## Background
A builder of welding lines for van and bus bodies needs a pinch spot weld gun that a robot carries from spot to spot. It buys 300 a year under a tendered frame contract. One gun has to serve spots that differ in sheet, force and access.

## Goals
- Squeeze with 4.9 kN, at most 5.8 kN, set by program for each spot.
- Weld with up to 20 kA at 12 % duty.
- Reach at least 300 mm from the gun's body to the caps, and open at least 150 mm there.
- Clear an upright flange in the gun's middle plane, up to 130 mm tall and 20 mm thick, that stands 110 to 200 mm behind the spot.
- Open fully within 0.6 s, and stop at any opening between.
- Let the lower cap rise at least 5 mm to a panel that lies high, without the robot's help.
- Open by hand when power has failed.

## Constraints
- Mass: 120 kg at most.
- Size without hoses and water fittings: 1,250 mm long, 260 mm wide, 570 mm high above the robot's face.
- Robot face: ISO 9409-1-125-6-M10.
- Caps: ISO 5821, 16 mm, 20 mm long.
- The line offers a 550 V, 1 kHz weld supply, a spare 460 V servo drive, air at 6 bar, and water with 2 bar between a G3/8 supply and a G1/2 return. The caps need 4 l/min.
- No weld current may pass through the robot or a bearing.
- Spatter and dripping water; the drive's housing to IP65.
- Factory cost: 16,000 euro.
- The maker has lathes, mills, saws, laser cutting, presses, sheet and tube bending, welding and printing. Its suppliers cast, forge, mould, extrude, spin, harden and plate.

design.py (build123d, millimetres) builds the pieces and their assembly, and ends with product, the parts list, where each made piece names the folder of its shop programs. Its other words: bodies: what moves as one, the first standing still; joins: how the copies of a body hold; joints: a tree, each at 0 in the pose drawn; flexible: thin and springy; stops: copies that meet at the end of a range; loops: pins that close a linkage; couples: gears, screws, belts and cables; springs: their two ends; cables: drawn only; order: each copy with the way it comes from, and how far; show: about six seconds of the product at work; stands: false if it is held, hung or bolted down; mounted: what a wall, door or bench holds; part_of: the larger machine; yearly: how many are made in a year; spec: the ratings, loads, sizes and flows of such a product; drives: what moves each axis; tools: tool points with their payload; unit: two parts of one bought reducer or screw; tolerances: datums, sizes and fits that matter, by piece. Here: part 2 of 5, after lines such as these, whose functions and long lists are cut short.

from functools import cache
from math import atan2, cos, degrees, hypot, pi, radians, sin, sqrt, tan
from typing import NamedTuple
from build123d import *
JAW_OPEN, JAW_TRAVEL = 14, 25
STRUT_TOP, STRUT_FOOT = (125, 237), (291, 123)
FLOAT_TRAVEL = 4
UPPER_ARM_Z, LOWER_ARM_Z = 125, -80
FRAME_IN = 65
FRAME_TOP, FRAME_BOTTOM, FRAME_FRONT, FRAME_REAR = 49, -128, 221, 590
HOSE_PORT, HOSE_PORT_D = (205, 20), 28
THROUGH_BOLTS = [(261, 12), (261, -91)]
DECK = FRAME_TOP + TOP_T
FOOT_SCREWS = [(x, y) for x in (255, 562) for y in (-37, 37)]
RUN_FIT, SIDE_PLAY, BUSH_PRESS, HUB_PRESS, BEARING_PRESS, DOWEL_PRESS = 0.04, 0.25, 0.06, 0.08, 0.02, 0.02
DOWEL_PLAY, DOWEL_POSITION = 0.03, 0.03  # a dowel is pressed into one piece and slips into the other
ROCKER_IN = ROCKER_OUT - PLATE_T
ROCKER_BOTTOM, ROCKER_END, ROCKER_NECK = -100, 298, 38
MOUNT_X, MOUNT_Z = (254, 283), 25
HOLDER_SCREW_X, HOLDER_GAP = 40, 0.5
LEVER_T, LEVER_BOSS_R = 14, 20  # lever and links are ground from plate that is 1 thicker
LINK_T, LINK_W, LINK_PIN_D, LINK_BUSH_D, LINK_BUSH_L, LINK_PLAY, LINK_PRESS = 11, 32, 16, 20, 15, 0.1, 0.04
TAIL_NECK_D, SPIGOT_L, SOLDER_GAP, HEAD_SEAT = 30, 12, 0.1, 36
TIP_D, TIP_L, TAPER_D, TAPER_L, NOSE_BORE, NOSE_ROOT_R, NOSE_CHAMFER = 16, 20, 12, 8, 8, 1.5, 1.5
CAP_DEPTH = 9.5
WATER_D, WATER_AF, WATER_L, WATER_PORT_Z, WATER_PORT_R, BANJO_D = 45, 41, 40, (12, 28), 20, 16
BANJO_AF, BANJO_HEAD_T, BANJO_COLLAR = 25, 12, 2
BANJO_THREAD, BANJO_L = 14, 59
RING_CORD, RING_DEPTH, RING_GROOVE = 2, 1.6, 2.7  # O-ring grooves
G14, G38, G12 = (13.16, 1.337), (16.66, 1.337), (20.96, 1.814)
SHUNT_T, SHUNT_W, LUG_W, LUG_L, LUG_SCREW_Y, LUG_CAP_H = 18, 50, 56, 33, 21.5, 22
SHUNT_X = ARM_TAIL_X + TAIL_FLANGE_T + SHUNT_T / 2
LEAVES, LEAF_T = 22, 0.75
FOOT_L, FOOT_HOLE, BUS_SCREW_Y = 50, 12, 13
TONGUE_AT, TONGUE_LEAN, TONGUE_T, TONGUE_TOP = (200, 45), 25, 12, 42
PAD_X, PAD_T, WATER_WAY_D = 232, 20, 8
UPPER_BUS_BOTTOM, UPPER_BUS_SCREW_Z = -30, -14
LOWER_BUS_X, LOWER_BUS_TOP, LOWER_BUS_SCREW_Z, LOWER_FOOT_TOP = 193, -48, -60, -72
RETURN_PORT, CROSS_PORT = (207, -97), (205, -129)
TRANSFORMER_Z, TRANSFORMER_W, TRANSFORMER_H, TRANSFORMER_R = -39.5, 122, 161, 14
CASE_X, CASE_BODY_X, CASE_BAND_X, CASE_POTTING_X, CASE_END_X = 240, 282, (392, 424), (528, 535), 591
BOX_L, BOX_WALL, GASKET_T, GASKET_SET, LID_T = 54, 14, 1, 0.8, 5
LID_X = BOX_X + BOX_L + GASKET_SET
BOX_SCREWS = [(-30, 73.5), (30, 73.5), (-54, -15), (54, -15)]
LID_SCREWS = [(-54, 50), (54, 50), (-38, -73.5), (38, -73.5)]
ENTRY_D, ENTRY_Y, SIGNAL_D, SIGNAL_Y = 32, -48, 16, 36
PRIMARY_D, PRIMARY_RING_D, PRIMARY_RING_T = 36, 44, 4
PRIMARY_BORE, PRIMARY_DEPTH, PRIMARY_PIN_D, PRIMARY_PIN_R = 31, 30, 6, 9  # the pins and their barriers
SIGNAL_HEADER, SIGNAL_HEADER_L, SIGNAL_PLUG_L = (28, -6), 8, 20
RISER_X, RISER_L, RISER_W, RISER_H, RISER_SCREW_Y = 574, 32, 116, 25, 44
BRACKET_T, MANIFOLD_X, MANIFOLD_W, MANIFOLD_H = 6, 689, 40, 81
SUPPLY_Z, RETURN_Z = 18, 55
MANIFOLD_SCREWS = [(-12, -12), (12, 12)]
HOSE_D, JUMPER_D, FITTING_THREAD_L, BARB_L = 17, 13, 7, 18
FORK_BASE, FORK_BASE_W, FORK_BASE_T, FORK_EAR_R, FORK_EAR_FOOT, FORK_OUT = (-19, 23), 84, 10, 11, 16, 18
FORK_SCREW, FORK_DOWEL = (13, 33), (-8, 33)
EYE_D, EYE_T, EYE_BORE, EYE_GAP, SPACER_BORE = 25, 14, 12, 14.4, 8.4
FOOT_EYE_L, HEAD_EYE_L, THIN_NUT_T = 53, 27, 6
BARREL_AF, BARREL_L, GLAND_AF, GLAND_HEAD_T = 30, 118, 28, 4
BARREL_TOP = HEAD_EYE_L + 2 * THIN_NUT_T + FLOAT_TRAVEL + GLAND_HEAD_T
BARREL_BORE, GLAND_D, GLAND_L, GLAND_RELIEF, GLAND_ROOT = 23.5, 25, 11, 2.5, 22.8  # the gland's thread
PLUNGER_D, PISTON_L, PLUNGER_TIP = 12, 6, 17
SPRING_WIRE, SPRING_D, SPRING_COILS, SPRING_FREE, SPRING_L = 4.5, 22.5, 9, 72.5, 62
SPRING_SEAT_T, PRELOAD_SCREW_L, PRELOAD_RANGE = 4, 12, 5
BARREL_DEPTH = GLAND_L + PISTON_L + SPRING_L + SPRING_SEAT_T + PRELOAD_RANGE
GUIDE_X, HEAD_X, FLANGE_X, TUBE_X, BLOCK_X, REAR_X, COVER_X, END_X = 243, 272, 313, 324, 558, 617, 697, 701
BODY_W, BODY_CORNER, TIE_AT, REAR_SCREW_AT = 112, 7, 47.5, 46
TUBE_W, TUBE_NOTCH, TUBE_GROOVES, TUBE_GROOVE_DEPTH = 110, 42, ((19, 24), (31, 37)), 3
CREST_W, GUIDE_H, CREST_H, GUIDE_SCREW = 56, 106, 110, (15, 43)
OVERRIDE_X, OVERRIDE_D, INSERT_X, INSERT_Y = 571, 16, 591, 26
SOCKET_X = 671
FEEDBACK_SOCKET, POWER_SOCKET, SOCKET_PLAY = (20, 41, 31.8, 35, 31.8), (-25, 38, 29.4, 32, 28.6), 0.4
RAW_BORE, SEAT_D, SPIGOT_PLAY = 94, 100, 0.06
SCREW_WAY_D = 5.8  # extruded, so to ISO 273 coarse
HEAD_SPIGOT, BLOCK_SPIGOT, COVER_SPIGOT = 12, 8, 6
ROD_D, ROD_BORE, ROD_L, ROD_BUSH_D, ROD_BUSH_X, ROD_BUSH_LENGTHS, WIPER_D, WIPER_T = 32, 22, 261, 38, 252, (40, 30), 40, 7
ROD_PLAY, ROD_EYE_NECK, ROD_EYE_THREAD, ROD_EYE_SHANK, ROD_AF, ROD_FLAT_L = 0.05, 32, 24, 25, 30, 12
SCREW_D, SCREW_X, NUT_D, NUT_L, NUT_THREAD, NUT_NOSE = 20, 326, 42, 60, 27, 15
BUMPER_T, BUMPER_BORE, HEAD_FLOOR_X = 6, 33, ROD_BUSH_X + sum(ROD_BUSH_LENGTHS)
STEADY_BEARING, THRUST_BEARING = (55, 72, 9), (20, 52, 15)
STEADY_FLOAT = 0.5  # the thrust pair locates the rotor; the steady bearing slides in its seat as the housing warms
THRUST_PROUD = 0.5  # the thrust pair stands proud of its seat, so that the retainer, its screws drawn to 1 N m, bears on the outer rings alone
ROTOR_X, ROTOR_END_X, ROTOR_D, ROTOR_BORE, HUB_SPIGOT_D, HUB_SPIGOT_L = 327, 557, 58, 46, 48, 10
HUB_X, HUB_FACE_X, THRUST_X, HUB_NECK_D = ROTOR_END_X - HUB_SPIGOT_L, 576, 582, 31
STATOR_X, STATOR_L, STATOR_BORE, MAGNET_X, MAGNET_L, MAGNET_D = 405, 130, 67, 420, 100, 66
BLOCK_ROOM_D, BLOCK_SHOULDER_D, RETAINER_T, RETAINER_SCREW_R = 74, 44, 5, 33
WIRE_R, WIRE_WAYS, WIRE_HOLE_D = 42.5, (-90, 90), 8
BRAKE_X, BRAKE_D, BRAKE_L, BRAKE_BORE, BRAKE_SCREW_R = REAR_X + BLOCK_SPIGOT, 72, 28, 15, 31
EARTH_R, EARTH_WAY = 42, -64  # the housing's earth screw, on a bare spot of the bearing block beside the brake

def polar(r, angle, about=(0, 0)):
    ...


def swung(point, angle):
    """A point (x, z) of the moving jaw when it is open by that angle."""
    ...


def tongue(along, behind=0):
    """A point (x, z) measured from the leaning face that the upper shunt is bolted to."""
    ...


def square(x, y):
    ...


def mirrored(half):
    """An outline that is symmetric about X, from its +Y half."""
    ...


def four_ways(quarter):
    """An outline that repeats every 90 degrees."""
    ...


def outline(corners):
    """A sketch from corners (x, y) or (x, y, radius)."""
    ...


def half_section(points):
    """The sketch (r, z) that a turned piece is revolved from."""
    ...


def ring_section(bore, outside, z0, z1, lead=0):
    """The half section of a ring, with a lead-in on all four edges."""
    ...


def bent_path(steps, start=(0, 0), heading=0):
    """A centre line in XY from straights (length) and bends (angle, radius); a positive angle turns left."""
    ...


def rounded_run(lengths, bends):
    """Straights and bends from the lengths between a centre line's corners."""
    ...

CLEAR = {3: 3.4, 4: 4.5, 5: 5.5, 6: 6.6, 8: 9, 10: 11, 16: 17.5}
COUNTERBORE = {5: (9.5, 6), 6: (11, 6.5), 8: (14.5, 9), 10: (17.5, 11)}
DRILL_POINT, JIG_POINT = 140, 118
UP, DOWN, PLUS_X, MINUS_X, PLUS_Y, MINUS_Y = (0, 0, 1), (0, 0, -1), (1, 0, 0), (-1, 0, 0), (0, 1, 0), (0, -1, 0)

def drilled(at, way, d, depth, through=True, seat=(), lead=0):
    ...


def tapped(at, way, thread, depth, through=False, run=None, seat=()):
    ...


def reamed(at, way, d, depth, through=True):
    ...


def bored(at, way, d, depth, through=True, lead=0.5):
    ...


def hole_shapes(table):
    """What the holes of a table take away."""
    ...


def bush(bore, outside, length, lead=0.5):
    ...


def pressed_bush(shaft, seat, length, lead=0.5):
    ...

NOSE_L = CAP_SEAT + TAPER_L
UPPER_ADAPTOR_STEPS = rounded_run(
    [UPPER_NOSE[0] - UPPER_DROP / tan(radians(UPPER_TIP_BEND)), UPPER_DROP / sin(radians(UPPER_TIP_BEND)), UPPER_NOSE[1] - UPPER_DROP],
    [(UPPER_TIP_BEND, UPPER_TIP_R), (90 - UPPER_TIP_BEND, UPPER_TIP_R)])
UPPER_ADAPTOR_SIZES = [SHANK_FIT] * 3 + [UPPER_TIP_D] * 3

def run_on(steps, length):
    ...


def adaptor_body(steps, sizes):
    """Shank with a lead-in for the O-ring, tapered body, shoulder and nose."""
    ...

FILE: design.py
def make_upper_adaptor():
    with BuildPart() as adaptor:
        add(adaptor_body(UPPER_ADAPTOR_STEPS, UPPER_ADAPTOR_SIZES))
        with BuildSketch(Plane.YZ):
            Circle(NOSE_BORE / 2)
        sweep(path=bent_path(run_on(UPPER_ADAPTOR_STEPS, NOSE_L)), mode=Mode.SUBTRACT)
    return adaptor.part


def make_cap():
    r, taper = TIP_D / 2, TAPER_D / 2 - 0.01
    with BuildPart() as cap:
        revolve(half_section([(taper, 0), (r, 0), (r, TIP_L), (0, TIP_L), (0, CAP_DEPTH + 2), (taper - CAP_DEPTH / 20, CAP_DEPTH)]), Axis.Z)
        fillet(cap.edges().filter_by(GeomType.CIRCLE).sort_by(Axis.Z)[-1], 4.5)
    return cap.part


RING_RECESS = BANJO_D + 2.4 * RING_CORD
GALLERY_D, GALLERIES = 25, [(z - 5, z + 5) for z in WATER_PORT_Z]  # water runs round the bolt, however it is clocked
WATER_PORTS = [tapped((s * WATER_D / 2, 0, z), (-s, 0, 0), G14, 14, True, run=WATER_D / 2 - 4, seat=(20, WATER_D / 2 - WATER_PORT_R)) for s, z in zip((1, -1), WATER_PORT_Z)]


def make_water_head():
    with BuildPart() as head:
        revolve(ring_section(BANJO_D, WATER_D, 0, WATER_L), Axis.Z)
        chamfer(head.edges().filter_by(GeomType.CIRCLE).group_by(SortBy.RADIUS)[-1], 1)
        for z in (0, WATER_L - RING_DEPTH):
            revolve(ring_section(0, RING_RECESS, z, z + RING_DEPTH), Axis.Z, mode=Mode.SUBTRACT)
        for z0, z1 in GALLERIES:
            revolve(ring_section(0, GALLERY_D, z0, z1), Axis.Z, mode=Mode.SUBTRACT)
        with BuildSketch():
            with GridLocations(0, WATER_AF + WATER_D, 1, 2):
                Rectangle(WATER_D, WATER_D)
        extrude(amount=WATER_L, mode=Mode.SUBTRACT)
        add(hole_shapes(WATER_PORTS), mode=Mode.SUBTRACT)
    return head.part


# The banjo bolt feeds the inner tube from the rear gallery, and passes the return round the tube to the front one.
BANJO_SHANK, INNER_TUBE_D, INNER_TUBE_PRESS = WATER_L + 2, 6, 0.2  # the tube is 6 x 0.75 nylon, pressed into the bolt
TIP_TUBE_D, TIP_TUBE_R = 4.5, 16  # in the lower adaptor it ends in a soft 4.5 x 0.5 tube, which is fed in from the nose and turns the elbow
BANJO_THREAD_END = -BANJO_SHANK - 2.5
BANJO_BORES = [drilled((0, 0, -BANJO_L), UP, 8.5, BANJO_L - 24, False), drilled((0, 0, -BANJO_L), UP, INNER_TUBE_D - INNER_TUBE_PRESS, BANJO_L - 8, False)]
BANJO_CROSS_HOLES = [drilled((0, BANJO_D / 2, z - WATER_L), MINUS_Y, 6, BANJO_D) for z in WATER_PORT_Z]


def hexagon(across_flats):
    with BuildSketch(mode=Mode.PRIVATE) as section:
        RegularPolygon(across_flats / 2, 6, major_radius=False)
    return section.sketch


def make_banjo_bolt():
    thread, shank, collar, corner = BANJO_THREAD / 2, (BANJO_D - 0.05) / 2, BANJO_AF / 2 - 0.3, BANJO_AF * 0.6
    with BuildPart() as bolt:
        extrude(Pos(0, 0, -BANJO_L) * hexagon(BANJO_AF), BANJO_L + BANJO_HEAD_T)
        revolve(half_section([
            (0, -BANJO_L), (thread - 1, -BANJO_L), (thread, 1 - BANJO_L), (thread, -BANJO_SHANK), (shank - 0.5, -BANJO_SHANK), (shank, 0.5 - BANJO_SHANK), (shank, 0),
            (collar, 0), (collar, BANJO_COLLAR), (corner, BANJO_COLLAR + 1), (corner, BANJO_HEAD_T - 2), (corner - 3, BANJO_HEAD_T), (0, BANJO_HEAD_T)]), Axis.Z, mode=Mode.INTERSECT)
        add(hole_shapes(BANJO_BORES + BANJO_CROSS_HOLES), mode=Mode.SUBTRACT)
    return bolt.part


# ================================================================ secondary circuit
LUG_CAP_HOLES = [drilled((s * LUG_SCREW_Y, LUG_CAP_H, 0), MINUS_Y, CLEAR[6], LUG_CAP_H - HOLDER_GAP) for s in (-1, 1)]
LUG_THREADS = [tapped((s * LUG_SCREW_Y, -HOLDER_GAP, 0), MINUS_Y, 6, 16) for s in (-1, 1)]


def shunt_clamp_outline():
    with BuildSketch(mode=Mode.PRIVATE) as sketch:
        add(outline([(-LUG_W / 2, HOLDER_GAP), (LUG_W / 2, HOLDER_GAP), (LUG_W / 2, LUG_CAP_H, 1), (-LUG_W / 2, LUG_CAP_H, 1)]))
        Circle(TAIL_NECK_D / 2, mode=Mode.SUBTRACT)
    return sketch.sketch


def make_shunt_clamp():
    with BuildPart() as clamp:
        extrude(shunt_clamp_outline(), SHUNT_T / 2, both=True)
        add(hole_shapes(LUG_CAP_HOLES), mode=Mode.SUBTRACT)
    return clamp.part


def make_shunt_lug():
    with BuildPart() as lug:
        with BuildSketch():
            with Locations((0, -HOLDER_GAP)):
                Rectangle(LUG_W, LUG_L - HOLDER_GAP, align=(Align.CENTER, Align.MAX))
            Circle(TAIL_NECK_D / 2, mode=Mode.SUBTRACT)
        extrude(amount=SHUNT_T / 2, both=True)
        add(hole_shapes(LUG_THREADS), mode=Mode.SUBTRACT)
    return lug.part


FOOT_HOLES = [drilled((-SHUNT_T, -FOOT_HOLE, s * BUS_SCREW_Y), PLUS_X, CLEAR[8], SHUNT_T) for s in (-1, 1)]


def make_shunt_foot():
    with BuildPart() as foot:
        Box(SHUNT_T, FOOT_L, SHUNT_W, align=(Align.MAX, Align.MAX, Align.CENTER))
        add(hole_shapes(FOOT_HOLES), mode=Mode.SUBTRACT)
    return foot.part


def shunt_leaves(path):
    """The loose copper leaves between a shunt's pressed ends."""
    ends = [Plane(path @ u, x_dir=UP, z_dir=(path % u) * way) for u, way in ((0, 1), (1, -1))]
    with BuildPart() as leaves:
        for k in range(LEAVES):
            sweep(ends[0] * Pos(0, (k - (LEAVES - 1) / 2) * SHUNT_T / LEAVES) * Face.make_rect(SHUNT_W, LEAF_T), path)
        for end in ends:
            extrude(Face.make_rect(SHUNT_W, SHUNT_T, end), 0.5)
    return leaves.part


def make_upper_shunt_leaves():
    start, end, low = swung((SHUNT_X, UPPER_ARM_Z - LUG_L), JAW_OPEN), tongue(TONGUE_TOP - FOOT_L, -SHUNT_T / 2), -35
    fall, climb = (start[1] - low) / cos(radians(JAW_OPEN)), (end[1] - low) / cos(radians(TONGUE_LEAN))
    span = end[0] - climb * sin(radians(TONGUE_LEAN)) - start[0] + fall * sin(radians(JAW_OPEN))
    return shunt_leaves(bent_path(rounded_run([fall, span, climb], [(90 + JAW_OPEN, 45), (90 - TONGUE_LEAN, 45)]), start, -90 - JAW_OPEN))


def make_lower_shunt_leaves():
    out, fold = 24, 13
    back = LOWER_FOOT_TOP - FOOT_L - (LOWER_ARM_Z - LUG_L - out - 2 * fold)
    run = LOWER_BUS_X - SHUNT_T / 2 - back - (SHUNT_X - out)
    return shunt_leaves(bent_path([(-90, out), (180, fold), run, (90, back)], (SHUNT_X, LOWER_ARM_Z - LUG_L), -90))


def pad_holes(front, screw_z, port):
    """A bus bar's two screws to its transformer pad, and the water way from its port into the pad."""
    return [
        *[drilled((front, screw_z, s * BUS_SCREW_Y), PLUS_X, CLEAR[10], PAD_X - front, seat=COUNTERBORE[10]) for s in (-1, 1)],
        drilled((PAD_X, port[1], 0), MINUS_X, WATER_WAY_D, PAD_X - port[0], False, seat=(14.5, RING_DEPTH)),
        tapped((*port, SHUNT_W / 2), DOWN, G14, 10, run=SHUNT_W / 2 + 4),
    ]


UPPER_BUS_X = tongue(-20)[0]
UPPER_BUS_OUTLINE = [
    (UPPER_BUS_X, UPPER_BUS_BOTTOM), (PAD_X, UPPER_BUS_BOTTOM), (PAD_X, tongue(0, TONGUE_T)[1]), (*tongue(0, TONGUE_T), 9.5),
    tongue(TONGUE_TOP, TONGUE_T), tongue(TONGUE_TOP), tongue(-20),
]
UPPER_BUS_HOLES = pad_holes(UPPER_BUS_X, UPPER_BUS_SCREW_Z, HOSE_PORT) + [
    tapped((*tongue(TONGUE_TOP - FOOT_HOLE), s * BUS_SCREW_Y), (*polar(1, -TONGUE_LEAN), 0), 8, TONGUE_T, True) for s in (-1, 1)]
LOWER_BUS_OUTLINE = [(LOWER_BUS_X, -142), (217, -142, 3), (217, -118, 9.5), (PAD_X, -118), (PAD_X, LOWER_BUS_TOP), (LOWER_BUS_X, LOWER_BUS_TOP)]
LOWER_BUS_HOLES = pad_holes(LOWER_BUS_X, LOWER_BUS_SCREW_Z, RETURN_PORT) + [hole for s in (-1, 1) for hole in (
    tapped((LOWER_BUS_X, LOWER_FOOT_TOP - FOOT_HOLE, s * BUS_SCREW_Y), PLUS_X, 8, 14),
    tapped((*CROSS_PORT, s * SHUNT_W / 2), (0, 0, -s), G14, 10, True, run=SHUNT_W / 2),
)]


def bus_bar(corners, table):
    with BuildPart() as bar:
        extrude(outline(corners), SHUNT_W / 2, dir=UP, both=True)
        add(hole_shapes(table), mode=Mode.SUBTRACT)
    return bar.part


def make_upper_bus_bar():
    return bus_bar(UPPER_BUS_OUTLINE, UPPER_BUS_HOLES)


def make_lower_bus_bar():
    return bus_bar(LOWER_BUS_OUTLINE, LOWER_BUS_HOLES)


# ================================================================ transformer
# Its parts lie along Z, which is the gun's x; X is the gun's y, and Y is up from the transformer's middle.
PADS = [(UPPER_BUS_BOTTOM, 36, UPPER_BUS_SCREW_Z), (-116, LOWER_BUS_TOP, LOWER_BUS_SCREW_Z)]
CASE_THREADS, END_CAP_THREADS = ([tapped((y, FRAME_BOTTOM - TRANSFORMER_Z, x), PLUS_Y, 10, 21) for x, y in pair] for pair in (FOOT_SCREWS[:2], FOOT_SCREWS[2:]))
END_CAP_THREADS += [tapped((*at, CASE_END_X), DOWN, 5, 14) for at in BOX_SCREWS]


def case_section(inset=0):
    with BuildSketch(mode=Mode.PRIVATE) as section:
        RectangleRounded(TRANSFORMER_W - 2 * inset, TRANSFORMER_H - 2 * inset, TRANSFORMER_R - inset)
    return section.sketch


def case_foot(width, start, end):
    return Solid.make_box(width, 20, end - start, Plane((-width / 2, FRAME_BOTTOM - TRANSFORMER_Z, start)))


def pad_block(bottom, top):
    return Solid.make_box(LUG_W, top - bottom, PAD_T, Plane((-LUG_W / 2, bottom - TRANSFORMER_Z, PAD_X)))


def water_way():
    """From the upper pad between the through bolts to the diodes' first plate, and back to the lower pad."""
    lead, jog, reach = PAD_T / 2 + 1, 25, CASE_BODY_X + 7 - PAD_X
    lengths = [lead, jog, reach - lead, HOSE_PORT[1] - RETURN_PORT[1] - 2 * jog, reach - lead, jog, lead]
    path = Plane((0, HOSE_PORT[1] - TRANSFORMER_Z, PAD_X), UP, MINUS_X) * bent_path(rounded_run(lengths, [(a, 6) for a in (-90, 90, -90, -90, 90, -90)]))
    return Solid.sweep(Face(Wire.make_circle(WATER_WAY_D / 2, Plane(path @ 0, z_dir=UP))), path)


def make_transformer_case():
    with BuildPart() as case:
        extrude(Pos(0, 0, CASE_BODY_X) * case_section(), CASE_POTTING_X[0] - CASE_BODY_X)
        extrude(Pos(0, 0, CASE_BAND_X[0]) * case_section(-1), CASE_BAND_X[1] - CASE_BAND_X[0])
        with BuildSketch(Plane.XY.offset(CASE_X)):
            RectangleRounded(2 * FRAME_IN, TRANSFORMER_H, 4)
        extrude(amount=CASE_BODY_X - CASE_X)
        add(case_foot(110, CASE_X, CASE_BODY_X))
        extrude(Pos(0, 0, CASE_BODY_X) * case_section(5), CASE_POTTING_X[0] - CASE_BODY_X, mode=Mode.SUBTRACT)
        add([pad_block(*pad[:2]) for pad in PADS], mode=Mode.SUBTRACT)
        bolts = [drilled((-FRAME_IN, z - TRANSFORMER_Z, x), PLUS_X, CLEAR[10], 2 * FRAME_IN) for x, z in THROUGH_BOLTS]
        band = [drilled((s * (TRANSFORMER_W / 2 + 1), y, sum(CASE_BAND_X) / 2), (-s, 0, 0), 5, 3, False) for s in (-1, 1) for y in (-22, 22)]
        add([*hole_shapes(bolts + band + CASE_THREADS), water_way()], mode=Mode.SUBTRACT)
    return case.part


def pad_threads(pad):
    return [tapped((s * BUS_SCREW_Y, pad[2] - TRANSFORMER_Z, PAD_X), UP, 10, PAD_T, True) for s in (-1, 1)]


def make_transformer_pad(pad):
    with BuildPart() as block:
        add(pad_block(*pad[:2]))
        add([*hole_shapes(pad_threads(pad)), water_way()], mode=Mode.SUBTRACT)
    return block.part


def make_diode_pack():  # two disc diodes between water-cooled plates
    with BuildPart() as pack:
        for z in (0, 26, 52):
            with Locations((0, 0, CASE_BODY_X + z)):
                Box(96, 130, 14, align=(Align.CENTER, Align.CENTER, Align.MIN))
        with Locations((0, 0, CASE_BODY_X)):
            Cylinder(32, 66, align=(Align.CENTER, Align.CENTER, Align.MIN))
        add(water_way(), mode=Mode.SUBTRACT)
    return pack.part


CORE_X, CORE_L, CORE_W, CORE_LEG, COIL_T = 356, 164, 60, 22, 25


def make_transformer_core():
    with BuildPart() as core:
        with BuildSketch(Plane.YZ):
            with Locations((0, CORE_X + CORE_L / 2)):
                RectangleRounded(TRANSFORMER_H - 10, CORE_L, 16)
                with GridLocations(2 * CORE_LEG + COIL_T + 4, 0, 2, 1):
                    Rectangle(COIL_T + 4, CORE_L - 2 * CORE_LEG, mode=Mode.SUBTRACT)
        extrude(amount=CORE_W / 2, both=True)
    return core.part


def make_transformer_winding():
    with BuildPart() as coil:
        with BuildSketch(Plane.XY.offset(CORE_X + CORE_LEG)):
            RectangleRounded(CORE_W + 2 * COIL_T, 2 * (CORE_LEG + COIL_T), COIL_T)
            Rectangle(CORE_W, 2 * CORE_LEG, mode=Mode.SUBTRACT)
        extrude(amount=CORE_L - 2 * CORE_LEG)
    return coil.part


def make_transformer_potting():
    with BuildPart() as potting:
        extrude(Pos(0, 0, CASE_POTTING_X[0]) * case_section(0.5), CASE_POTTING_X[1] - CASE_POTTING_X[0])
    return potting.part


def make_transformer_end_cap():
    with BuildPart() as cap:
        extrude(Pos(0, 0, CASE_POTTING_X[1]) * case_section(), CASE_END_X - CASE_POTTING_X[1])
        add(case_foot(100, FOOT_SCREWS[-1][0] - 14, FOOT_SCREWS[-1][0] + 14))
        with BuildSketch(Plane.XY.offset(CASE_END_X)):
            with Locations(SIGNAL_HEADER):
                Circle(4)
        extrude(amount=SIGNAL_HEADER_L)
        sides = [drilled((s * TRANSFORMER_W / 2, y, CASE_POTTING_X[1] + 9), (-s, 0, 0), 9, 4, False) for s in (-1, 1) for y in (-53, 53)]
        add(hole_shapes(END_CAP_THREADS + sides), mode=Mode.SUBTRACT)
    return cap.part


BOX_SCREW_HOLES = [drilled((*at, BOX_L), DOWN, CLEAR[5], BOX_L, seat=COUNTERBORE[5]) for at in BOX_SCREWS]
BOX_ENTRIES = [tapped(at, way, (ENTRY_D, 1.5), BOX_WALL + 4, True) for at, way in (
    ((-TRANSFORMER_W / 2, ENTRY_Y, BOX_L / 2), PLUS_X), ((TRANSFORMER_W / 2, ENTRY_Y, BOX_L / 2), MINUS_X), ((0, TRANSFORMER_H / 2, BOX_L / 2), MINUS_Y))]
BOX_HOLES = BOX_SCREW_HOLES + BOX_ENTRIES + [tapped((*at, BOX_L), DOWN, 5, 12) for at in LID_SCREWS]


BOX_ROOM = (TRANSFORMER_W - 2 * BOX_WALL, TRANSFORMER_H - 2 * BOX_WALL, 10)


def box_wall():
    with BuildSketch(mode=Mode.PRIVATE) as wall:
        add(case_section())
        RectangleRounded(*BOX_ROOM, mode=Mode.SUBTRACT)
    return wall.sketch


def make_terminal_box():
    with BuildPart() as box:
        extrude(box_wall(), BOX_L)
        add(hole_shapes(BOX_HOLES), mode=Mode.SUBTRACT)
    return box.part


def make_box_gasket():
    with BuildPart() as gasket:
        extrude(box_wall(), GASKET_T)
        add(hole_shapes([drilled((*at, 0), UP, CLEAR[5], GASKET_T) for at in BOX_SCREWS + LID_SCREWS]), mode=Mode.SUBTRACT)
    return gasket.part


LID_SCREW_HOLES = [drilled((*at, LID_T), DOWN, CLEAR[5], LID_T, lead=2.9) for at in LID_SCREWS]
LID_ENTRIES = [bored((0, ENTRY_Y, LID_T), DOWN, PRIMARY_D + 0.5, LID_T), tapped((0, SIGNAL_Y, LID_T), DOWN, (SIGNAL_D, 1.5), LID_T, True)]


def make_terminal_lid():
    with BuildPart() as lid:
        extrude(case_section(), LID_T)
        add(hole_shapes(LID_SCREW_HOLES + LID_ENTRIES), mode=Mode.SUBTRACT)
    return lid.part


def make_blanking_plug(thread, length, flange, height, key=0):
    with BuildPart() as plug:
        revolve(half_section([(0, -length), (thread / 2, -length), (thread / 2, 0), (flange / 2, 0), (flange / 2, height - 1), (flange / 2 - 1.5, height), (0, height)]), Axis.Z)
        if key:
            extrude(Pos(0, 0, height) * hexagon(key), -0.6 * (height + length), mode=Mode.SUBTRACT)
    return plug.part


# The primary's socket is potted into the transformer and stands out through the lid, which lifts off over it; a ring nut seals it there.
PRIMARY_END = LID_X + LID_T + PRIMARY_RING_T


def make_weld_socket():
    with BuildPart() as socket:
        with BuildSketch(Plane.XY.offset(CASE_END_X)):
            Circle(PRIMARY_D / 2)
        extrude(amount=PRIMARY_END - CASE_END_X)
        revolve(ring_section(0, PRIMARY_BORE, PRIMARY_END - PRIMARY_DEPTH, PRIMARY_END), Axis.Z, mode=Mode.SUBTRACT)
        with BuildSketch(Plane.XY.offset(PRIMARY_END - PRIMARY_DEPTH)):
            with PolarLocations(PRIMARY_PIN_R, 3, 30):
                Circle(PRIMARY_PIN_D / 2)
            with PolarLocations(0, 3, 90):
                Rectangle(PRIMARY_BORE / 2 + 1, 2, align=(Align.MIN, Align.CENTER))
            with Locations((0, PRIMARY_BORE / 2)):  # the key
                Circle(3)
            Circle(PRIMARY_D / 2 - 1, mode=Mode.INTERSECT)
        extrude(amount=PRIMARY_DEPTH / 2)
    return socket.part


def make_socket_ring():
    return bush(PRIMARY_D, PRIMARY_RING_D, PRIMARY_RING_T)


def make_signal_plug():
    with BuildPart() as plug:
        revolve(half_section([(4, 0), (6, 0), (6, 10), (4, SIGNAL_PLUG_L), (0, SIGNAL_PLUG_L), (0, SIGNAL_HEADER_L), (4, SIGNAL_HEADER_L)]), Axis.Z)
    return plug.part


def make_signal_socket():
    with BuildPart() as socket:
        revolve(half_section([(0, -12), (SIGNAL_D / 2, -12), (SIGNAL_D / 2, 0), (6, 0), (6, 18), (4.5, 18), (4.5, 8), (0, 8)]), Axis.Z)
        extrude(hexagon(24), 4)
    return socket.part


# ================================================================ water
RISER_HOLES = [drilled((0, s * RISER_SCREW_Y, RISER_H), DOWN, CLEAR[10], RISER_H) for s in (-1, 1)]


def make_riser():
    with BuildPart() as riser:
        Box(RISER_L, RISER_W, RISER_H, align=(Align.CENTER, Align.CENTER, Align.MIN))
        add(hole_shapes(RISER_HOLES), mode=Mode.SUBTRACT)
    return riser.part


BRACKET_REACH = MANIFOLD_X - RISER_X
BRACKET_OUTLINE = mirrored([(-RISER_L / 2, RISER_W / 2, 3), (0, RISER_W / 2, 20), (BRACKET_REACH - 30, MANIFOLD_W / 2 + 2, 20), (BRACKET_REACH + MANIFOLD_W / 2 + 3, MANIFOLD_W / 2 + 2, 3)])
BRACKET_SCREW_HOLES = [drilled((0, s * RISER_SCREW_Y, BRACKET_T), DOWN, CLEAR[10], BRACKET_T) for s in (-1, 1)]
BRACKET_MANIFOLD_HOLES = [drilled((BRACKET_REACH + x, y, 0), UP, CLEAR[6], BRACKET_T) for x, y in MANIFOLD_SCREWS]
BRACKET_HOLES = BRACKET_SCREW_HOLES + BRACKET_MANIFOLD_HOLES + [drilled((0, 22, 0), UP, CLEAR[10], BRACKET_T)]


def make_manifold_bracket():
    with BuildPart() as bracket:
        extrude(outline(BRACKET_OUTLINE), BRACKET_T, dir=UP)
        add(hole_shapes(BRACKET_HOLES), mode=Mode.SUBTRACT)
    return bracket.part


def gallery(z, main, depth):
    """One main port at the rear, as deep as an ISO 1179 stud is long, and three branches: front, near and far."""
    w = MANIFOLD_W / 2
    return [tapped((w, 0, z), MINUS_X, main, depth + 1)] + [tapped((w * x, w * y, z), (-x, -y, 0), G14, 9, True, run=run) for x, y, run in ((-1, 0, 30), (0, -1, w), (0, 1, w))]


MANIFOLD_HOLES = gallery(SUPPLY_Z, G38, 12) + gallery(RETURN_Z, G12, 14) + [
    tapped((0, 0, MANIFOLD_H), DOWN, G14, 9, True, run=MANIFOLD_H - RETURN_Z),
    *[tapped((*at, 0), UP, 6, 8, run=10) for at in MANIFOLD_SCREWS],
]


def make_manifold():
    with BuildPart() as block:
        Box(MANIFOLD_W, MANIFOLD_W, MANIFOLD_H, align=(Align.CENTER, Align.CENTER, Align.MIN))
        for hole in MANIFOLD_HOLES:
            add(hole_shapes([hole]), mode=Mode.SUBTRACT)
    return block.part


class Fitting(NamedTuple):
    """A push-on hose fitting with a G1/4 thread: its stem along Z, and a leg that leans toward +X."""
    stem: float
    angle: float
    leg: float
    hose: float

    def collar(self):
        return Pos(0, 0, self.stem) * Rot(0, self.angle, 0) * Pos(0, 0, self.leg)


STRAIGHT, SHORT_STRAIGHT, LONG_STRAIGHT = Fitting(12, 0, 22, HOSE_D), Fitting(9, 0, 6, HOSE_D), Fitting(32, 0, 24, HOSE_D)
JUMPER_ELBOW, HALF_ELBOW = Fitting(17, 90, 13, JUMPER_D), Fitting(17, 45, 14, HOSE_D)
SWIVEL_AT, SWIVEL_THREAD_L = 13, 9
LONG_ELBOW, RETURN_ELBOW = Fitting(72, 75, 24, HOSE_D), Fitting(48, 55, 24, HOSE_D)


def barb_section(hose, z=0):
    r = hose * 0.3
    ribs = [point for k in range(3) for point in ((r - 0.5, z + k * BARB_L / 3), (r + 0.3, z + (k + 0.15) * BARB_L / 3))]
    return half_section([(0, z - 3), (hose / 2 + 1.5, z - 3), (hose / 2 + 1.5, z), *ribs, (r - 0.5, z + BARB_L), (0, z + BARB_L)])


def make_fitting(kind, threaded=False):
    with BuildPart() as fitting:
        revolve(ring_section(0, G14[0], -FITTING_THREAD_L, kind.stem), Axis.Z)
        extrude(hexagon(17), 7)
        if kind.angle:
            with Locations((0, 0, kind.stem)):
                Sphere(8.5)
        end, bore = kind.collar(), kind.hose * 0.4
        axis = Axis(end.position, end.z_axis.direction)
        revolve(end * ring_section(0, 12, -kind.leg, -1), axis)
        revolve(end * (ring_section(0, G14[0], -3, SWIVEL_THREAD_L) if threaded else barb_section(kind.hose)), axis)
        if kind.leg > 16:
            extrude(end * Pos(0, 0, -4) * hexagon(15), -7)
        revolve(ring_section(0, bore + 0.4, -FITTING_THREAD_L, kind.stem + 2), Axis.Z, mode=Mode.SUBTRACT)
        revolve(end * ring_section(0, bore, -kind.leg, BARB_L), axis, mode=Mode.SUBTRACT)
    return fitting.part


INDICATOR_BODY, INDICATOR_L, INDICATOR_TOP = 69, 117, 15
SWIVEL_THREAD = tapped((0, 0, SWIVEL_AT), UP, G14, SWIVEL_THREAD_L, True)


def make_flow_indicator(swivel=False):
    """With a threaded stem, or ending in its swivel nut."""
    with BuildPart() as indicator:
        revolve(ring_section(0, G14[0], -FITTING_THREAD_L, INDICATOR_L - 1), Axis.Z)
        for z, length, size in ((0, 9, 17), (SWIVEL_AT, 16, 19), (33, 8, 17), (92, 8, 17), (103, 8, 16)):
            extrude(Pos(0, 0, z) * hexagon(size), length)
        revolve(ring_section(0, 18, 46, 90), Axis.Z)
        revolve(barb_section(HOSE_D, INDICATOR_L), Axis.Z)
        bowl = Plane((0, 0, INDICATOR_BODY), z_dir=PLUS_Y)
        revolve(bowl * half_section([(0, -13), (13, -13), (16, -10), (16, 5), (18, 6), (18, INDICATOR_TOP), (0, INDICATOR_TOP)]), Axis(bowl.origin, PLUS_Y))
        revolve(ring_section(0, 7, -FITTING_THREAD_L, INDICATOR_L + BARB_L), Axis.Z, mode=Mode.SUBTRACT)
        add(make_indicator_dome(), mode=Mode.SUBTRACT)
        if swivel:
            split(bisect_by=Plane.XY.offset(SWIVEL_AT))
            add(hole_shapes([SWIVEL_THREAD]), mode=Mode.SUBTRACT)
    return indicator.part


def make_indicator_dome():
    with BuildPart() as dome:
        with Locations(Plane((0, INDICATOR_TOP - 5, INDICATOR_BODY), z_dir=PLUS_Y)):
            Cylinder(15, 2.5, align=(Align.CENTER, Align.CENTER, Align.MIN))
            Cylinder(13, 21, align=(Align.CENTER, Align.CENTER, Align.MIN))
        fillet(dome.edges().filter_by(GeomType.CIRCLE).sort_by(Axis.Y)[-1], 12)
    return dome.part


VALVE_AT = 48
VALVE_SPINDLE = Plane((0, 0, VALVE_AT), z_dir=PLUS_X)


def make_drain_valve():
    with BuildPart() as valve:
        revolve(ring_section(0, G14[0], -FITTING_THREAD_L, VALVE_AT), Axis.Z)
        extrude(hexagon(19), 10)
        revolve(ring_section(0, 22, 22, VALVE_AT + 16), Axis.Z)
        revolve(VALVE_SPINDLE * half_section([(0, -12), (11, -12), (14, -8), (14, 24), (10, 24), (10, 34), (0, 34)]), Axis(VALVE_SPINDLE.origin, PLUS_X))
        extrude(VALVE_SPINDLE.offset(34) * hexagon(22), 20)
        revolve(ring_section(0, 7, -FITTING_THREAD_L, VALVE_AT + 16), Axis.Z, mode=Mode.SUBTRACT)
        revolve(ring_section(0, G14[0], VALVE_AT + 6, VALVE_AT + 16), Axis.Z, mode=Mode.SUBTRACT)
    return valve.part


def make_valve_collar():
    with BuildPart() as collar:
        revolve(VALVE_SPINDLE * ring_section(20, 29, 24, 33, 1), Axis(VALVE_SPINDLE.origin, PLUS_X))
    return collar.part


def make_coupling_nipple():
    with BuildPart() as nipple:
        revolve(half_section([(0, -FITTING_THREAD_L), (G14[0] / 2, -FITTING_THREAD_L), (G14[0] / 2, 16), (5, 17), (5, 20), (6.5, 21), (6.5, 25), (5.5, 26), (5.5, 34), (0, 34)]), Axis.Z)
        extrude(hexagon(17), 9)
        revolve(ring_section(0, 7, -FITTING_THREAD_L, 34), Axis.Z, mode=Mode.SUBTRACT)
    return nipple.part


# ================================================================ compensator strut
FORK_PIN_Z = STRUT_FOOT[1] - DECK

FORK_SCREW_HOLES = [drilled((FORK_SCREW[0], s * FORK_SCREW[1], 0), UP, CLEAR[8], FORK_BASE_T) for s in (-1, 1)]
FORK_HOLES = FORK_SCREW_HOLES + [reamed((FORK_DOWEL[0], s * FORK_DOWEL[1], 0), UP, 8 + DOWEL_PLAY, FORK_BASE_T) for s in (-1, 1)]
FORK_PIN_HOLE = drilled((0, FORK_OUT, FORK_PIN_Z), MINUS_Y, 8.2, 2 * FORK_OUT)


FORK_TOP, FORK_TAPER_TOP, FORK_ROOT_R, FORK_TIP_R = FORK_PIN_Z + FORK_EAR_R, FORK_PIN_Z - 4, 2, 10
FORK_HALF = [(FORK_BASE_W / 2, 0), (FORK_BASE_W / 2, FORK_BASE_T), (FORK_OUT, FORK_BASE_T, 6.5), (FORK_OUT, FORK_TOP), (EYE_GAP / 2, FORK_TOP), (EYE_GAP / 2, FORK_BASE_T + 6, 7)]
FORK_OUTLINE = FORK_HALF + [(-y, z, *r) for y, z, *r in reversed(FORK_HALF)]


def make_strut_bracket():
    ear = [(FORK_EAR_FOOT, FORK_BASE_T, FORK_ROOT_R), (FORK_EAR_R, FORK_TAPER_TOP), (FORK_EAR_R, FORK_TOP, FORK_TIP_R)]
    side = [(FORK_BASE[0], 0), (FORK_BASE[1], 0), (FORK_BASE[1], FORK_BASE_T), *ear, *[(-x, z, *r) for x, z, *r in reversed(ear)], (FORK_BASE[0], FORK_BASE_T)]
    with BuildPart() as bracket:
        extrude(Plane.YZ.offset(FORK_BASE[0]) * outline(FORK_OUTLINE), FORK_BASE[1] - FORK_BASE[0], dir=PLUS_X)
        extrude(Plane.XZ * outline(side), FORK_BASE_W, both=True, mode=Mode.INTERSECT)
        add(hole_shapes(FORK_HOLES + [FORK_PIN_HOLE]), mode=Mode.SUBTRACT)
    return bracket.part


def eye_hole(thickness, bore):
    return reamed((0, thickness / 2, 0), MINUS_Y, bore, thickness)


def eye_blank(d, shank):
    """A turned shank along +Z that ends in a half ball about the origin."""
    with BuildPart(mode=Mode.PRIVATE) as blank:
        with BuildSketch(Plane.XZ):
            with BuildLine():
                CenterArc((0, 0), d / 2, -90, 90)
                Polyline((d / 2, 0), *shank, (0, -d / 2))
            make_face()
        revolve(axis=Axis.Z)
    return blank.part


def eye(d, thickness, bore, blade, shank, holes=()):
    with BuildPart() as part:
        add(eye_blank(d, shank))
        with BuildSketch(Plane.YZ):
            with Locations(((thickness + d) / 2, blade), (-(thickness + d) / 2, blade)):
                Rectangle(d, 3 * d, align=(Align.CENTER, Align.MAX))
        extrude(amount=d, both=True, mode=Mode.SUBTRACT)
        add(hole_shapes([eye_hole(thickness, bore), *holes]), mode=Mode.SUBTRACT)
    return part.part


EYE_BLADE = 13
FOOT_EYE_THREAD = EYE_BLADE + 9
FOOT_EYE_SHANK = [(EYE_D / 2, EYE_BLADE + 1), (8, EYE_BLADE + 5), (8, FOOT_EYE_L - 1.5), (6.5, FOOT_EYE_L), (0, FOOT_EYE_L)]
HEAD_EYE_SHANK = [(EYE_D / 2, HEAD_EYE_L - 2), (EYE_D / 2 - 2, HEAD_EYE_L), (0, HEAD_EYE_L)]
HEAD_EYE_THREAD = tapped((0, 0, HEAD_EYE_L), DOWN, PLUNGER_D, 13, run=16.5)


def make_foot_eye():
    return eye(EYE_D, EYE_T, EYE_BORE, EYE_BLADE, FOOT_EYE_SHANK)


def make_head_eye():
    return eye(EYE_D, EYE_T, EYE_BORE, EYE_BLADE, HEAD_EYE_SHANK, [HEAD_EYE_THREAD])


# Barrel, gland and plunger lie along Z from the strut's upper pin toward its foot.
BARREL_END = BARREL_TOP + BARREL_L
BARREL_FOOT_THREAD = tapped((0, 0, BARREL_END), DOWN, 16, BARREL_L - BARREL_DEPTH, True)
BARREL_GLAND_THREAD = tapped((0, 0, BARREL_TOP), UP, (GLAND_D, 1.5), GLAND_L + GLAND_RELIEF)
PISTON_Z = BARREL_TOP + GLAND_L
SPRING_Z = PISTON_Z + PISTON_L
SPRING_SEAT_Z = SPRING_Z + SPRING_L
PLUNGER_END = SPRING_SEAT_Z - SPRING_SEAT_T - FLOAT_TRAVEL - 2


def make_strut_barrel():
    corner, flat = BARREL_AF * 0.6, BARREL_AF / 2 - 0.5
    with BuildPart() as barrel:
        extrude(Pos(0, 0, BARREL_TOP) * hexagon(BARREL_AF), BARREL_L)
        revolve(half_section([(0, BARREL_TOP), (flat, BARREL_TOP), (corner, BARREL_TOP + 2), (corner, BARREL_END - 2), (flat, BARREL_END), (0, BARREL_END)]), Axis.Z, mode=Mode.INTERSECT)
        revolve(ring_section(0, BARREL_BORE, BARREL_TOP, BARREL_TOP + BARREL_DEPTH), Axis.Z, mode=Mode.SUBTRACT)
        add(hole_shapes([BARREL_FOOT_THREAD, BARREL_GLAND_THREAD]), mode=Mode.SUBTRACT)
    return barrel.part


def make_strut_gland():
    r = GLAND_D / 2
    with BuildPart() as gland:
        extrude(Pos(0, 0, BARREL_TOP) * hexagon(GLAND_AF), -GLAND_HEAD_T)
        revolve(half_section([(0, BARREL_TOP), (GLAND_ROOT / 2, BARREL_TOP), (GLAND_ROOT / 2, BARREL_TOP + GLAND_RELIEF), (r, BARREL_TOP + GLAND_RELIEF), (r, PISTON_Z - 1), (r - 1, PISTON_Z), (0, PISTON_Z)]), Axis.Z)
        revolve(ring_section(0, PLUNGER_D + 0.05, BARREL_TOP - GLAND_HEAD_T, PISTON_Z), Axis.Z, mode=Mode.SUBTRACT)
    return gland.part


PLUNGER_THREAD_END, SPRING_GUIDE_D = BARREL_TOP - GLAND_HEAD_T + 2, SPRING_D - 2 * SPRING_WIRE - 1


def make_strut_plunger():
    r, piston, tail = PLUNGER_D / 2, BARREL_BORE / 2 - 0.15, SPRING_GUIDE_D / 2
    with BuildPart() as plunger:
        revolve(half_section([
            (0, PLUNGER_TIP), (r - 1.2, PLUNGER_TIP), (r, PLUNGER_TIP + 1.2), (r, PISTON_Z), (piston - 0.5, PISTON_Z), (piston, PISTON_Z + 0.5), (piston, SPRING_Z),
            (tail, SPRING_Z), (tail, PLUNGER_END - 1), (tail - 1, PLUNGER_END), (0, PLUNGER_END)]), Axis.Z)
    return plunger.part


def make_strut_spring():
    return bush(SPRING_D - 2 * SPRING_WIRE, SPRING_D, SPRING_L, lead=0)


def make_spring_seat():
    guide, r = SPRING_GUIDE_D / 2, BARREL_BORE / 2 - 0.15
    with BuildPart() as seat:
        revolve(half_section([
            (0, -SPRING_SEAT_T), (guide - 1, -SPRING_SEAT_T), (guide, 1 - SPRING_SEAT_T), (guide, 0), (r, 0), (r, SPRING_SEAT_T - 0.5), (r - 0.5, SPRING_SEAT_T), (0, SPRING_SEAT_T)]), Axis.Z)
    return seat.part


def make_strut_spacer():
    journal = (EYE_BORE - 0.06) / 2
    with BuildPart() as spacer:
        revolve(half_section([(SPACER_BORE / 2, 0), (journal - 0.4, 0), (journal, 0.4), (journal, EYE_GAP / 2), (9, EYE_GAP / 2), (9, ROCKER_IN - 0.5), (8.5, ROCKER_IN), (SPACER_BORE / 2, ROCKER_IN)]), Axis.Z)
    return spacer.part


def make_foot_sleeve():
    return bush(8.2, EYE_BORE - 0.06, EYE_GAP, lead=0.3)


# ================================================================ actuator
# Its pieces lie along Z, which is the gun's x; X is the gun's y and Y is up from the rod's axis.
BODY_OUTLINE = four_ways([(BODY_W / 2, BODY_W / 2 - BODY_CORNER), (BODY_W / 2 - BODY_CORNER, BODY_W / 2)])
SPIGOT_D, COVER_SPIGOT_D = SEAT_D - SPIGOT_PLAY, SEAT_D - 0.25
SPIGOT_GROOVE_D = SEAT_D - 2 * RING_DEPTH
SPIGOT_GROOVE_AT = 1.5


def crest_outline(height):
    """The nose's section: seats for both rocker plates, and a crest above and below."""
    w = CREST_W / 2
    return mirrored([(-ROCKER_IN, ROCKER_NECK, 1), (-w, ROCKER_NECK, 7.5), (-w, height / 2, 2), (w, height / 2, 2), (w, ROCKER_NECK, 7.5), (ROCKER_IN, ROCKER_NECK, 1)])


def spigot_section(face, length, d=SPIGOT_D):
    """A pilot with a lead-in and an O-ring groove; a negative length points to the front."""
    s, r, root = (1 if length > 0 else -1), d / 2, SPIGOT_GROOVE_D / 2
    a, b, end = face + s * SPIGOT_GROOVE_AT, face + s * (SPIGOT_GROOVE_AT + RING_GROOVE), face + length
    return half_section([(0, face), (r, face), (r, a), (root, a), (root, b), (r, b), (r, end - s * 0.5), (r - 0.5, end), (0, end)])


def mount_threads(x):
    return [tapped((s * ROCKER_IN, y, x), (-s, 0, 0), 10, 21, run=24) for s in (-1, 1) for y in (-MOUNT_Z, MOUNT_Z)]


GUIDE_SCREW_HOLES = [drilled((*at, GUIDE_X), UP, CLEAR[8], HEAD_X - GUIDE_X, seat=COUNTERBORE[8]) for at in square(*GUIDE_SCREW)]
GUIDE_HOLES = GUIDE_SCREW_HOLES + mount_threads(MOUNT_X[0]) + [
    bored((0, 0, GUIDE_X), UP, WIPER_D, WIPER_T, False),
    bored((0, 0, HEAD_X), DOWN, ROD_BUSH_D + 0.05, HEAD_X - ROD_BUSH_X, False),
    bored((0, 0, GUIDE_X + WIPER_T), UP, ROD_D + 1, ROD_BUSH_X - GUIDE_X - WIPER_T, lead=0),
]


def make_rod_guide():
    with BuildPart() as guide:
        extrude(Pos(0, 0, GUIDE_X) * outline(crest_outline(GUIDE_H)), HEAD_X - GUIDE_X, dir=UP)
        add(hole_shapes(GUIDE_HOLES), mode=Mode.SUBTRACT)
    return guide.part


TIE_HOLES = [drilled((*at, TUBE_X), DOWN, CLEAR[6], TUBE_X - FLANGE_X) for at in square(TIE_AT, TIE_AT)]
FRONT_HEAD_HOLES = TIE_HOLES + mount_threads(MOUNT_X[1]) + [tapped((*at, HEAD_X), UP, 8, 18) for at in square(*GUIDE_SCREW)] + [
    bored((0, 0, TUBE_X + HEAD_SPIGOT), DOWN, STEADY_BEARING[1], STEADY_BEARING[2] + STEADY_FLOAT, False),
    bored((0, 0, ROTOR_X - STEADY_FLOAT), DOWN, STEADY_BEARING[1] - 5, ROTOR_X - STEADY_FLOAT - HEAD_FLOOR_X, False, lead=0),
    bored((0, 0, HEAD_FLOOR_X), DOWN, ROD_BUSH_D, HEAD_FLOOR_X - HEAD_X, lead=0),
]


def make_front_head():
    with BuildPart() as head:
        extrude(Pos(0, 0, HEAD_X) * outline(crest_outline(CREST_H)), FLANGE_X - HEAD_X, dir=UP)
        extrude(Pos(0, 0, FLANGE_X) * outline(BODY_OUTLINE), TUBE_X - FLANGE_X, dir=UP)
        revolve(spigot_section(TUBE_X, HEAD_SPIGOT), Axis.Z)
        add(hole_shapes(FRONT_HEAD_HOLES), mode=Mode.SUBTRACT)
    return head.part


def ribbed_side():
    """One side of the motor tube: a flat for the labels, two grooves each way, and the notch for a tie rod."""
    face, floor = TUBE_W / 2, TUBE_W / 2 - TUBE_GROOVE_DEPTH
    half = [corner for a, b in TUBE_GROOVES for corner in ((face, a, 0.8), (floor, a, 0.8), (floor, b, 0.8), (face, b, 0.8))] + [(face, TUBE_NOTCH, 1)]
    return [(x, -y, r) for x, y, r in reversed(half)] + half + [(TUBE_NOTCH, TUBE_NOTCH, 4)]


TUBE_OUTLINE = four_ways(ribbed_side())


def seat_section(face, depth):
    """A pilot bore with a lead-in; a negative depth points to the front."""
    s, r = (1 if depth > 0 else -1), SEAT_D / 2
    return half_section([(0, face), (r + 0.5, face), (r, face + s), (r, face + depth), (0, face + depth)])


def make_motor_tube():
    with BuildPart() as tube:
        extrude(Pos(0, 0, TUBE_X) * outline(TUBE_OUTLINE), BLOCK_X - TUBE_X, dir=UP)
        revolve(ring_section(0, RAW_BORE, TUBE_X, BLOCK_X), Axis.Z, mode=Mode.SUBTRACT)
        revolve(seat_section(TUBE_X, HEAD_SPIGOT + 0.5), Axis.Z, mode=Mode.SUBTRACT)
        revolve(seat_section(BLOCK_X, STATOR_X - BLOCK_X), Axis.Z, mode=Mode.SUBTRACT)
    return tube.part


THRUST_END, BLOCK_FLOOR_X = THRUST_X + 2 * THRUST_BEARING[2], THRUST_X + THRUST_PROUD
BLOCK_FRONT = BLOCK_X - BLOCK_SPIGOT
RETAINER_SCREWS = [polar(RETAINER_SCREW_R, a) for a in range(30, 360, 60)]
BRAKE_SCREWS = [polar(BRAKE_SCREW_R, a) for a in range(45, 360, 90)]
OVERRIDE_HOLES = [tapped((s * BODY_W / 2, 0, OVERRIDE_X), (-s, 0, 0), (OVERRIDE_D, 1.5), 12, True, run=23) for s in (-1, 1)]
INSERT_HOLES = [tapped((-BODY_W / 2, s * INSERT_Y, INSERT_X), PLUS_X, 12, 13, seat=(14, 1)) for s in (-1, 1)]
INSERT_HOLES += [tapped((s * INSERT_Y, BODY_W / 2, INSERT_X), MINUS_Y, 12, 13, seat=(14, 1)) for s in (-1, 1)]
EARTH_THREAD = tapped((*polar(EARTH_R, EARTH_WAY), BRAKE_X), DOWN, 4, 9)
BLOCK_HOLES = OVERRIDE_HOLES + INSERT_HOLES + [
    bored((0, 0, BLOCK_FRONT), UP, BLOCK_ROOM_D, BLOCK_FLOOR_X - BLOCK_FRONT, False),
    bored((0, 0, BLOCK_FLOOR_X), UP, THRUST_BEARING[1], THRUST_END - BLOCK_FLOOR_X, False),
    bored((0, 0, THRUST_END), UP, BLOCK_SHOULDER_D, BRAKE_X - THRUST_END, lead=0),
    *[tapped((*at, BLOCK_X), UP, 6, 13) for at in square(TIE_AT, TIE_AT)],
    *[tapped((*at, BLOCK_FLOOR_X), UP, 4, 8) for at in RETAINER_SCREWS],
    *[drilled((*polar(WIRE_R, a), BRAKE_X), DOWN, WIRE_HOLE_D, BRAKE_X - BLOCK_FRONT) for a in WIRE_WAYS],
    *[tapped((*at, REAR_X), DOWN, 5, 18) for at in square(REAR_SCREW_AT, REAR_SCREW_AT)],
    *[tapped((*at, BRAKE_X), DOWN, 4, 13) for at in BRAKE_SCREWS],
    EARTH_THREAD,
]


def make_bearing_block():
    with BuildPart() as block:
        extrude(Pos(0, 0, BLOCK_X) * outline(BODY_OUTLINE), REAR_X - BLOCK_X, dir=UP)
        revolve(spigot_section(BLOCK_X, -BLOCK_SPIGOT), Axis.Z)
        revolve(spigot_section(REAR_X, BLOCK_SPIGOT, COVER_SPIGOT_D), Axis.Z)
        add(hole_shapes(BLOCK_HOLES), mode=Mode.SUBTRACT)
    return block.part


def make_thread_insert():
    with BuildPart() as insert:
        revolve(half_section([(4, -9), (6, -9), (6, 0), (6.9, 0), (6.9, 1), (4, 1)]), Axis.Z)
    return insert.part


SOCKETS = (FEEDBACK_SOCKET, POWER_SOCKET)
SOCKET_THREADS = [tapped((BODY_W / 2, y + b, SOCKET_X + a), MINUS_X, 3, 6, run=7.2) for y, _, pitch, _, _ in SOCKETS for a, b in square(pitch / 2, pitch / 2)]
SOCKET_CUT_OUTS = [bored((BODY_W / 2, y, SOCKET_X), MINUS_X, rear + SOCKET_PLAY, 32, lead=0) for y, _, _, _, rear in SOCKETS]
REAR_SCREW_WAYS = [drilled((*at, COVER_X), DOWN, SCREW_WAY_D, COVER_X - REAR_X) for at in square(REAR_SCREW_AT, REAR_SCREW_AT)]


def make_rear_housing():
    with BuildPart() as housing:
        extrude(Pos(0, 0, REAR_X) * outline(BODY_OUTLINE), COVER_X - REAR_X, dir=UP)
        revolve(ring_section(0, RAW_BORE, REAR_X, COVER_X), Axis.Z, mode=Mode.SUBTRACT)
        revolve(seat_section(REAR_X, BLOCK_SPIGOT + 0.5), Axis.Z, mode=Mode.SUBTRACT)
        revolve(seat_section(COVER_X, -COVER_SPIGOT - 0.5), Axis.Z, mode=Mode.SUBTRACT)
        add(hole_shapes(SOCKET_THREADS + SOCKET_CUT_OUTS + REAR_SCREW_WAYS), mode=Mode.SUBTRACT)
    return housing.part


COVER_HOLES = [drilled((*at, COVER_X), UP, CLEAR[5], END_X - COVER_X) for at in square(REAR_SCREW_AT, REAR_SCREW_AT)]
COVER_RECESS = bored((0, 0, COVER_X - COVER_SPIGOT), UP, 88, COVER_SPIGOT, False)


def make_rear_cover():
    with BuildPart() as cover:
        extrude(Pos(0, 0, COVER_X) * outline(BODY_OUTLINE), END_X - COVER_X, dir=UP)
        revolve(spigot_section(COVER_X, -COVER_SPIGOT, COVER_SPIGOT_D), Axis.Z)
        add(hole_shapes(COVER_HOLES + [COVER_RECESS]), mode=Mode.SUBTRACT)
    return cover.part


TIE_X, TIE_END, TIE_D, TIE_THREAD_L = FLANGE_X - 10, BLOCK_X + 11, 6, 16


def make_tie_rod():
    with BuildPart() as rod:
        revolve(ring_section(0, TIE_D, TIE_X, TIE_END), Axis.Z)
        chamfer(rod.edges().filter_by(GeomType.CIRCLE), 0.5)
    return rod.part


def make_rod_bush(length):
    return pressed_bush(ROD_D, ROD_BUSH_D, length)


def make_rod_wiper():
    lip, heel, r = ROD_D / 2 - 0.55, ROD_D / 2 + 0.3, WIPER_D / 2
    with BuildPart() as wiper:
        revolve(half_section([(lip, 0), (r - 0.5, 0), (r, 0.5), (r, WIPER_T), (heel, WIPER_T), (lip, 3)]), Axis.Z)
    return wiper.part


ROD_THREADS = [tapped((0, 0, 0), UP, (ROD_EYE_THREAD, 2), ROD_EYE_SHANK + 4, True), tapped((0, 0, ROD_L), DOWN, (NUT_THREAD, 1.5), NUT_NOSE + 3, run=NUT_NOSE + 7)]


def make_thrust_rod():
    r = (ROD_D - ROD_PLAY) / 2
    with BuildPart() as rod:
        revolve(half_section([(ROD_BORE / 2, 0), (r - 0.5, 0), (r, 1.5), (r, ROD_L - 0.5), (r - 0.5, ROD_L), (ROD_BORE / 2, ROD_L)]), Axis.Z)
        add(hole_shapes(ROD_THREADS), mode=Mode.SUBTRACT)
        with BuildSketch():  # spanner flats, on the end that stays outside the wiper
            with GridLocations(ROD_AF + ROD_D, 0, 2, 1):
                Rectangle(ROD_D, ROD_D)
        extrude(amount=ROD_FLAT_L, mode=Mode.SUBTRACT)
    return rod.part


ROD_EYE_BLADE, ROD_EYE_RELIEF = 20, 4
ROD_EYE_END, ROD_EYE_ROOT = ROD_EYE_NECK + ROD_EYE_SHANK, ROD_EYE_THREAD - 3
ROD_EYE_PROFILE = [
    (ROD_D / 2, ROD_EYE_NECK), (ROD_EYE_ROOT / 2, ROD_EYE_NECK), (ROD_EYE_ROOT / 2, ROD_EYE_NECK + ROD_EYE_RELIEF), (ROD_EYE_THREAD / 2, ROD_EYE_NECK + ROD_EYE_RELIEF),
    (ROD_EYE_THREAD / 2, ROD_EYE_END - 1.5), (ROD_EYE_ROOT / 2, ROD_EYE_END), (0, ROD_EYE_END),
]


# Grease goes from a nipple on top of the eye's neck into the hollow rod, and along the screw to its nut
NIPPLE_THREAD_L, NIPPLE_Z = 5.5, (ROD_EYE_BLADE + ROD_EYE_NECK) / 2
NIPPLE_HOLE = tapped((ROD_D / 2, 0, NIPPLE_Z), MINUS_X, 6, 8, False, run=ROD_D / 2)._replace(point=JIG_POINT)
GREASE_WAY = drilled((0, 0, ROD_EYE_END), DOWN, 4, ROD_EYE_END - NIPPLE_Z, False)


def make_rod_eye():
    return eye(ROD_D, LEVER_T, LINK_BUSH_D, ROD_EYE_BLADE, ROD_EYE_PROFILE, [GREASE_WAY, NIPPLE_HOLE])


def make_grease_nipple():
    with BuildPart() as nipple:
        revolve(half_section([(1, -NIPPLE_THREAD_L), (3, -NIPPLE_THREAD_L), (3, 3), (2.4, 4), (2.4, 6), (3.25, 7.5), (3.25, 8.5), (2, 10.5), (1, 10.5)]), Axis.Z)
        extrude(hexagon(7), 3)
        revolve(ring_section(0, 2, 0, 3), Axis.Z, mode=Mode.SUBTRACT)
    return nipple.part


def make_rotor_tube():
    journal, r, bore, seat = (STEADY_BEARING[0] + BEARING_PRESS) / 2, ROTOR_D / 2, ROTOR_BORE / 2, HUB_SPIGOT_D / 2
    shoulder = ROTOR_X + STEADY_BEARING[2]
    with BuildPart() as tube:
        revolve(half_section([
            (bore, ROTOR_X), (journal - 0.5, ROTOR_X), (journal, ROTOR_X + 0.5), (journal, shoulder), (r + 0.5, shoulder), (r + 0.5, MAGNET_X), (r, MAGNET_X),
            (r, ROTOR_END_X - 0.5), (r - 0.5, ROTOR_END_X), (seat + 0.5, ROTOR_END_X), (seat, ROTOR_END_X - 0.5), (seat, HUB_X - 0.5), (bore, HUB_X - 0.5)]), Axis.Z)
    return tube.part


# With the brake lifted, a pin through an override port inches the hub round by these holes. Against the brake, the screw is wound by its tail.
TOMMY_HOLES = [drilled((*polar(ROTOR_D / 2, a), OVERRIDE_X), (*polar(-1, a), 0), 6, 5, False)._replace(point=JIG_POINT) for a in range(0, 360, 30)]
KEYWAY_TO = SCREW_D / 2 + 2.8
